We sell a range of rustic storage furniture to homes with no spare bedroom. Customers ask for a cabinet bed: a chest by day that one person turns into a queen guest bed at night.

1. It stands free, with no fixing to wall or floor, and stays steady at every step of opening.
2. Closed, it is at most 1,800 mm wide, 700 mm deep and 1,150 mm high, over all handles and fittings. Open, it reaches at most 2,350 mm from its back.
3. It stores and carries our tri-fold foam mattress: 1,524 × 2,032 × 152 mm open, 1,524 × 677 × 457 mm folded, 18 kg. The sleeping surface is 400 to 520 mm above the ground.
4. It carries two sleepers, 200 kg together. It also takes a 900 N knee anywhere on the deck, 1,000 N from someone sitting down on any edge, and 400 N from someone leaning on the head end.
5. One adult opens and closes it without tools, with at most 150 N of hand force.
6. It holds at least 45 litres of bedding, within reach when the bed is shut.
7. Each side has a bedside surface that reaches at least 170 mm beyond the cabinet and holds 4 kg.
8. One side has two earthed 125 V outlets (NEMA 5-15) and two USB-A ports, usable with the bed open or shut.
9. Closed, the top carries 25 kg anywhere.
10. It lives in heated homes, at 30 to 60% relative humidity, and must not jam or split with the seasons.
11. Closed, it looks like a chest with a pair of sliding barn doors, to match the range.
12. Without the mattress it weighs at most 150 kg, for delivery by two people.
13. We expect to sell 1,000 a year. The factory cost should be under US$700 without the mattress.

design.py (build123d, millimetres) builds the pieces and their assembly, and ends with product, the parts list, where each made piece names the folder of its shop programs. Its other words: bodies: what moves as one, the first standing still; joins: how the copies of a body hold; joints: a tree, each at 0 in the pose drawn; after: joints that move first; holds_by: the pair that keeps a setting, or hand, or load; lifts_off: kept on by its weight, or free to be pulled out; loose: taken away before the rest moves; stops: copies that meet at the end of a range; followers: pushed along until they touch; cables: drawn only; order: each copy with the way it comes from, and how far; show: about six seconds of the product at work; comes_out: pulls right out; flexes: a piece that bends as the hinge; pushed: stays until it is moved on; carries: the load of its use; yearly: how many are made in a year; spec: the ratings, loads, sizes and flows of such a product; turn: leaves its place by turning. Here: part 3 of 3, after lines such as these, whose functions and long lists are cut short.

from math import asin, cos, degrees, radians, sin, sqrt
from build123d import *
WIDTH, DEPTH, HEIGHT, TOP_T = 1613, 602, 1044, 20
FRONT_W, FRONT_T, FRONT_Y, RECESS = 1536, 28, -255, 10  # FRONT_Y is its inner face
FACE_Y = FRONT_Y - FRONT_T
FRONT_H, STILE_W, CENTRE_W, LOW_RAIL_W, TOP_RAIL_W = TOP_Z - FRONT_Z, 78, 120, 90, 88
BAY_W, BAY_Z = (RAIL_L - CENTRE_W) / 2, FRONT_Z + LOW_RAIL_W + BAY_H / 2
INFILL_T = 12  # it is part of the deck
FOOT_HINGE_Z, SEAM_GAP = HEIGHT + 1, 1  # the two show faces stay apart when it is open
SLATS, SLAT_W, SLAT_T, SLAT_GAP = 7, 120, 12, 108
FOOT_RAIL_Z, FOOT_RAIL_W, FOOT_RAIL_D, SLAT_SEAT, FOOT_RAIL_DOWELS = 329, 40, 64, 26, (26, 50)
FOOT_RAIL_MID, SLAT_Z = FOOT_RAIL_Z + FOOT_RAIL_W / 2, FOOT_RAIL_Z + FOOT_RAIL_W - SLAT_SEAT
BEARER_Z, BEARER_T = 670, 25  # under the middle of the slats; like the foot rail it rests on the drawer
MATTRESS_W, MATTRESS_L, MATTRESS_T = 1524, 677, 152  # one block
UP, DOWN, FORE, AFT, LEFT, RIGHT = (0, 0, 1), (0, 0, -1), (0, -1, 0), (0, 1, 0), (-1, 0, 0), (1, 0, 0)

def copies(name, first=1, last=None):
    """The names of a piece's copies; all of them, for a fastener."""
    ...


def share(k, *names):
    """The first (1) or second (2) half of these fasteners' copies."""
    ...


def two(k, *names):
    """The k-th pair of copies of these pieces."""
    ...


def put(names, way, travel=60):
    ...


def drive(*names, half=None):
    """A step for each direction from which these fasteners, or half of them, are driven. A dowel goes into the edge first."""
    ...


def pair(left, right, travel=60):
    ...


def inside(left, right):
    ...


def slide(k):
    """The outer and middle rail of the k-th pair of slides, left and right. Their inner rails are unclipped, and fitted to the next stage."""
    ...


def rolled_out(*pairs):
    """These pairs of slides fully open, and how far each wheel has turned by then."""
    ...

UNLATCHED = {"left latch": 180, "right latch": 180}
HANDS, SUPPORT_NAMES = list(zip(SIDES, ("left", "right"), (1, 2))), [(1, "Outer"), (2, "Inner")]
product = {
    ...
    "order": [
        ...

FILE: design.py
        *[{"group": f"{name.lower()} support", "steps": [
            {"put": [f"{name} support back-1"]}, put(two(k, "Support side"), FORE), put(two(k, "Support runner"), DOWN), *drive("Support screw", "Runner screw", half=k),
            put(two(1, f"{name} skirt"), DOWN), put(copies("Castor", 4 * k - 3, 4 * k) + copies("Wheel", 4 * k - 3, 4 * k), DOWN), *drive("Skirt screw", "Support castor screw", half=k),
            *pair(*two(k, "Inner rail")), *inside(*slide(k + 1)), *drive("Inner rail screw", "Outer rail screw", half=k), put(two(k, "Support felt"), UP)]} for k, name in SUPPORT_NAMES],
        put("@outer support", FORE, 600),
        {"group": "head", "steps": [
            {"put": ["Back muntin-1"]}, *pair("Back panel-1", "Back panel-2"), put("Back rail-1", DOWN), put("Back rail-2", UP), *pair("Back stile-1", "Back stile-2"),
            *drive("Back dowel"), put("Floor-1", DOWN), *drive("Floor dowel", "Stile dowel"), *pair("Left rear side-1", "Right rear side-1"),
            *drive("Top dowel", "Rail dowel"), put("Rear top-1", UP), put("Top ledge-1", DOWN), *drive("Ledge screw"), *pair("Cover strip-1", "Cover strip-2"), *pair("Keeper-1", "Keeper-2"),
            put("Power module-1", RIGHT), put("Cord clip-1", RIGHT), put(copies("Hinge long leaf", 1, 5) + copies("Hinge short leaf", 1, 5), UP),
            *drive("Keeper screw", "Module screw", "Clip screw", "Long leaf screw")]},
        put("@head", UP), *drive("Floor bolt"), put("Plug-1", UP),  # the plug is on the module's cord
        *[put(block, FORE, 600) for block in copies("Mattress block", 1, 3)],

        {"group": "front", "steps": [
            {"put": ["Centre stile-1"]}, *pair("Left infill-1", "Right infill-1"), put("Front low rail-1", DOWN), put("Front top rail-1", UP),
            *pair("Left front stile-1", "Right front stile-1"), put(copies("Brace", 1, 2), FORE), *drive("Strip dowel", "Corner dowel"), put("Top strip-1", UP), put("Track-1", FORE),
            put(copies("Hanger", 1, 4) + copies("Pull", 1, 2), FORE), put(copies("Strip hinge half", 1, 6) + copies("Hinge link", 1, 6), AFT),
            *drive("Track screw", "Hanger screw", "Front pull screw", "Strip screw")]},
        {"group": "top", "steps": [{"put": ["Top leaf-1"]}, put("Slat cleat-1", DOWN), put(copies("Leaf hinge half", 1, 6), FORE), *drive("Cleat screw", "Leaf screw")]},
        {"group": "foot", "steps": [
            {"put": ["Left front side-1"]}, put(share(1, "Foot rail dowel", "Bearer dowel"), RIGHT), put(["Foot rail-1", "Bearer-1"], RIGHT),
            put(share(2, "Foot rail dowel", "Bearer dowel"), RIGHT), put("Right front side-1", RIGHT), *drive("Leaf dowel"), put("@top", UP),
            put(copies("Slat", 1, SLATS), FORE), *drive("Slat screw"), put(two(1, "Leg", "Corner leg"), AFT, 100), put(copies("Leg felt", 1, 4), AFT), *drive("Leg screw", "Flange screw")]},
        # The invisible hinges are screwed on while they stand open, and the foot is then folded shut; each is one unit, listed by halves
        {"group": "flap", "steps": [{"put": ["@front"]}, {**put("@foot", UP), "turn": {"at": [0, FRONT_Y, FOOT_HINGE_Z], "axis": RIGHT, "angle": 180}}]},
        put("@flap", FORE, 400), *drive("Short leaf screw"), *pair(["Latch base-1", "Latch cam-1"], ["Latch base-2", "Latch cam-2"]), *drive("Latch screw"),
        put("@inner support", FORE, 600),
        *[step for s, hand, k in HANDS for step in ({"group": f"{hand} link", "steps": [
            {"put": [f"Inner rail-{4 + k}"]}, put(slide(4)[k - 1], (-s, 0, 0)), *drive("Link rivet", half=k)]}, put(f"@{hand} link", FORE, 600))],
        {"group": "drawer", "steps": [
            {"put": ["Drawer bottom-1"]}, put("Drawer inner front-1", FORE), put("Drawer back-1", AFT), *pair("Drawer side-1", "Drawer side-2"), *drive("Box screw"),
            *pair(*two(4, "Inner rail")), *drive("Drawer rail screw"), put(copies("Castor", 9, 12) + copies("Wheel", 9, 12), DOWN), *drive("Drawer castor screw"),
            put("Drawer front-1", FORE), put(copies("Pull", 3, 4), FORE), *drive("Drawer front screw", "Drawer pull screw")]},
        put("@drawer", FORE, 600),
    ],
    "show": [
        {"move": {**rolled_out(1, 2), **UNLATCHED}, "seconds": 0.9},
        {"move": rolled_out(3, 4), "seconds": 0.9},
        {"move": {"front": 90}, "seconds": 1.2},
        {"move": {"foot": 180}, "seconds": 1.3},
        {"move": {"mattress.turn": 90, "first fold": 180, "second fold": 180}, "seconds": 1.2},
        {"move": {"mattress.slide": -MATTRESS_T, "left tray": 90, "right tray": 90}, "seconds": 0.8},
    ],
    "carries": [{"on": ["Floor-1"], "newtons": 2230}, {"on": ["Rear top-1"], "newtons": 300}],
    "spec": {"size": [WIDTH, None, HEIGHT], "grams": 131000, "volts": 125, "loads": [
        {"on": "Slat-4", "newtons": 1000, "way": AFT, "at": [0, FRONT_Y, (SLAT_Z + BEARER_Z) / 2]},
        {"on": "Left infill-1", "newtons": 1000, "way": FORE, "at": [-(CENTRE_W + BAY_W) / 2, FACE_Y + RECESS + INFILL_T, BAY_Z]},
        {"on": "Foot rail-1", "newtons": 1000, "way": AFT, "at": [0, FRONT_Y, FOOT_RAIL_Z + 7]}]},
}
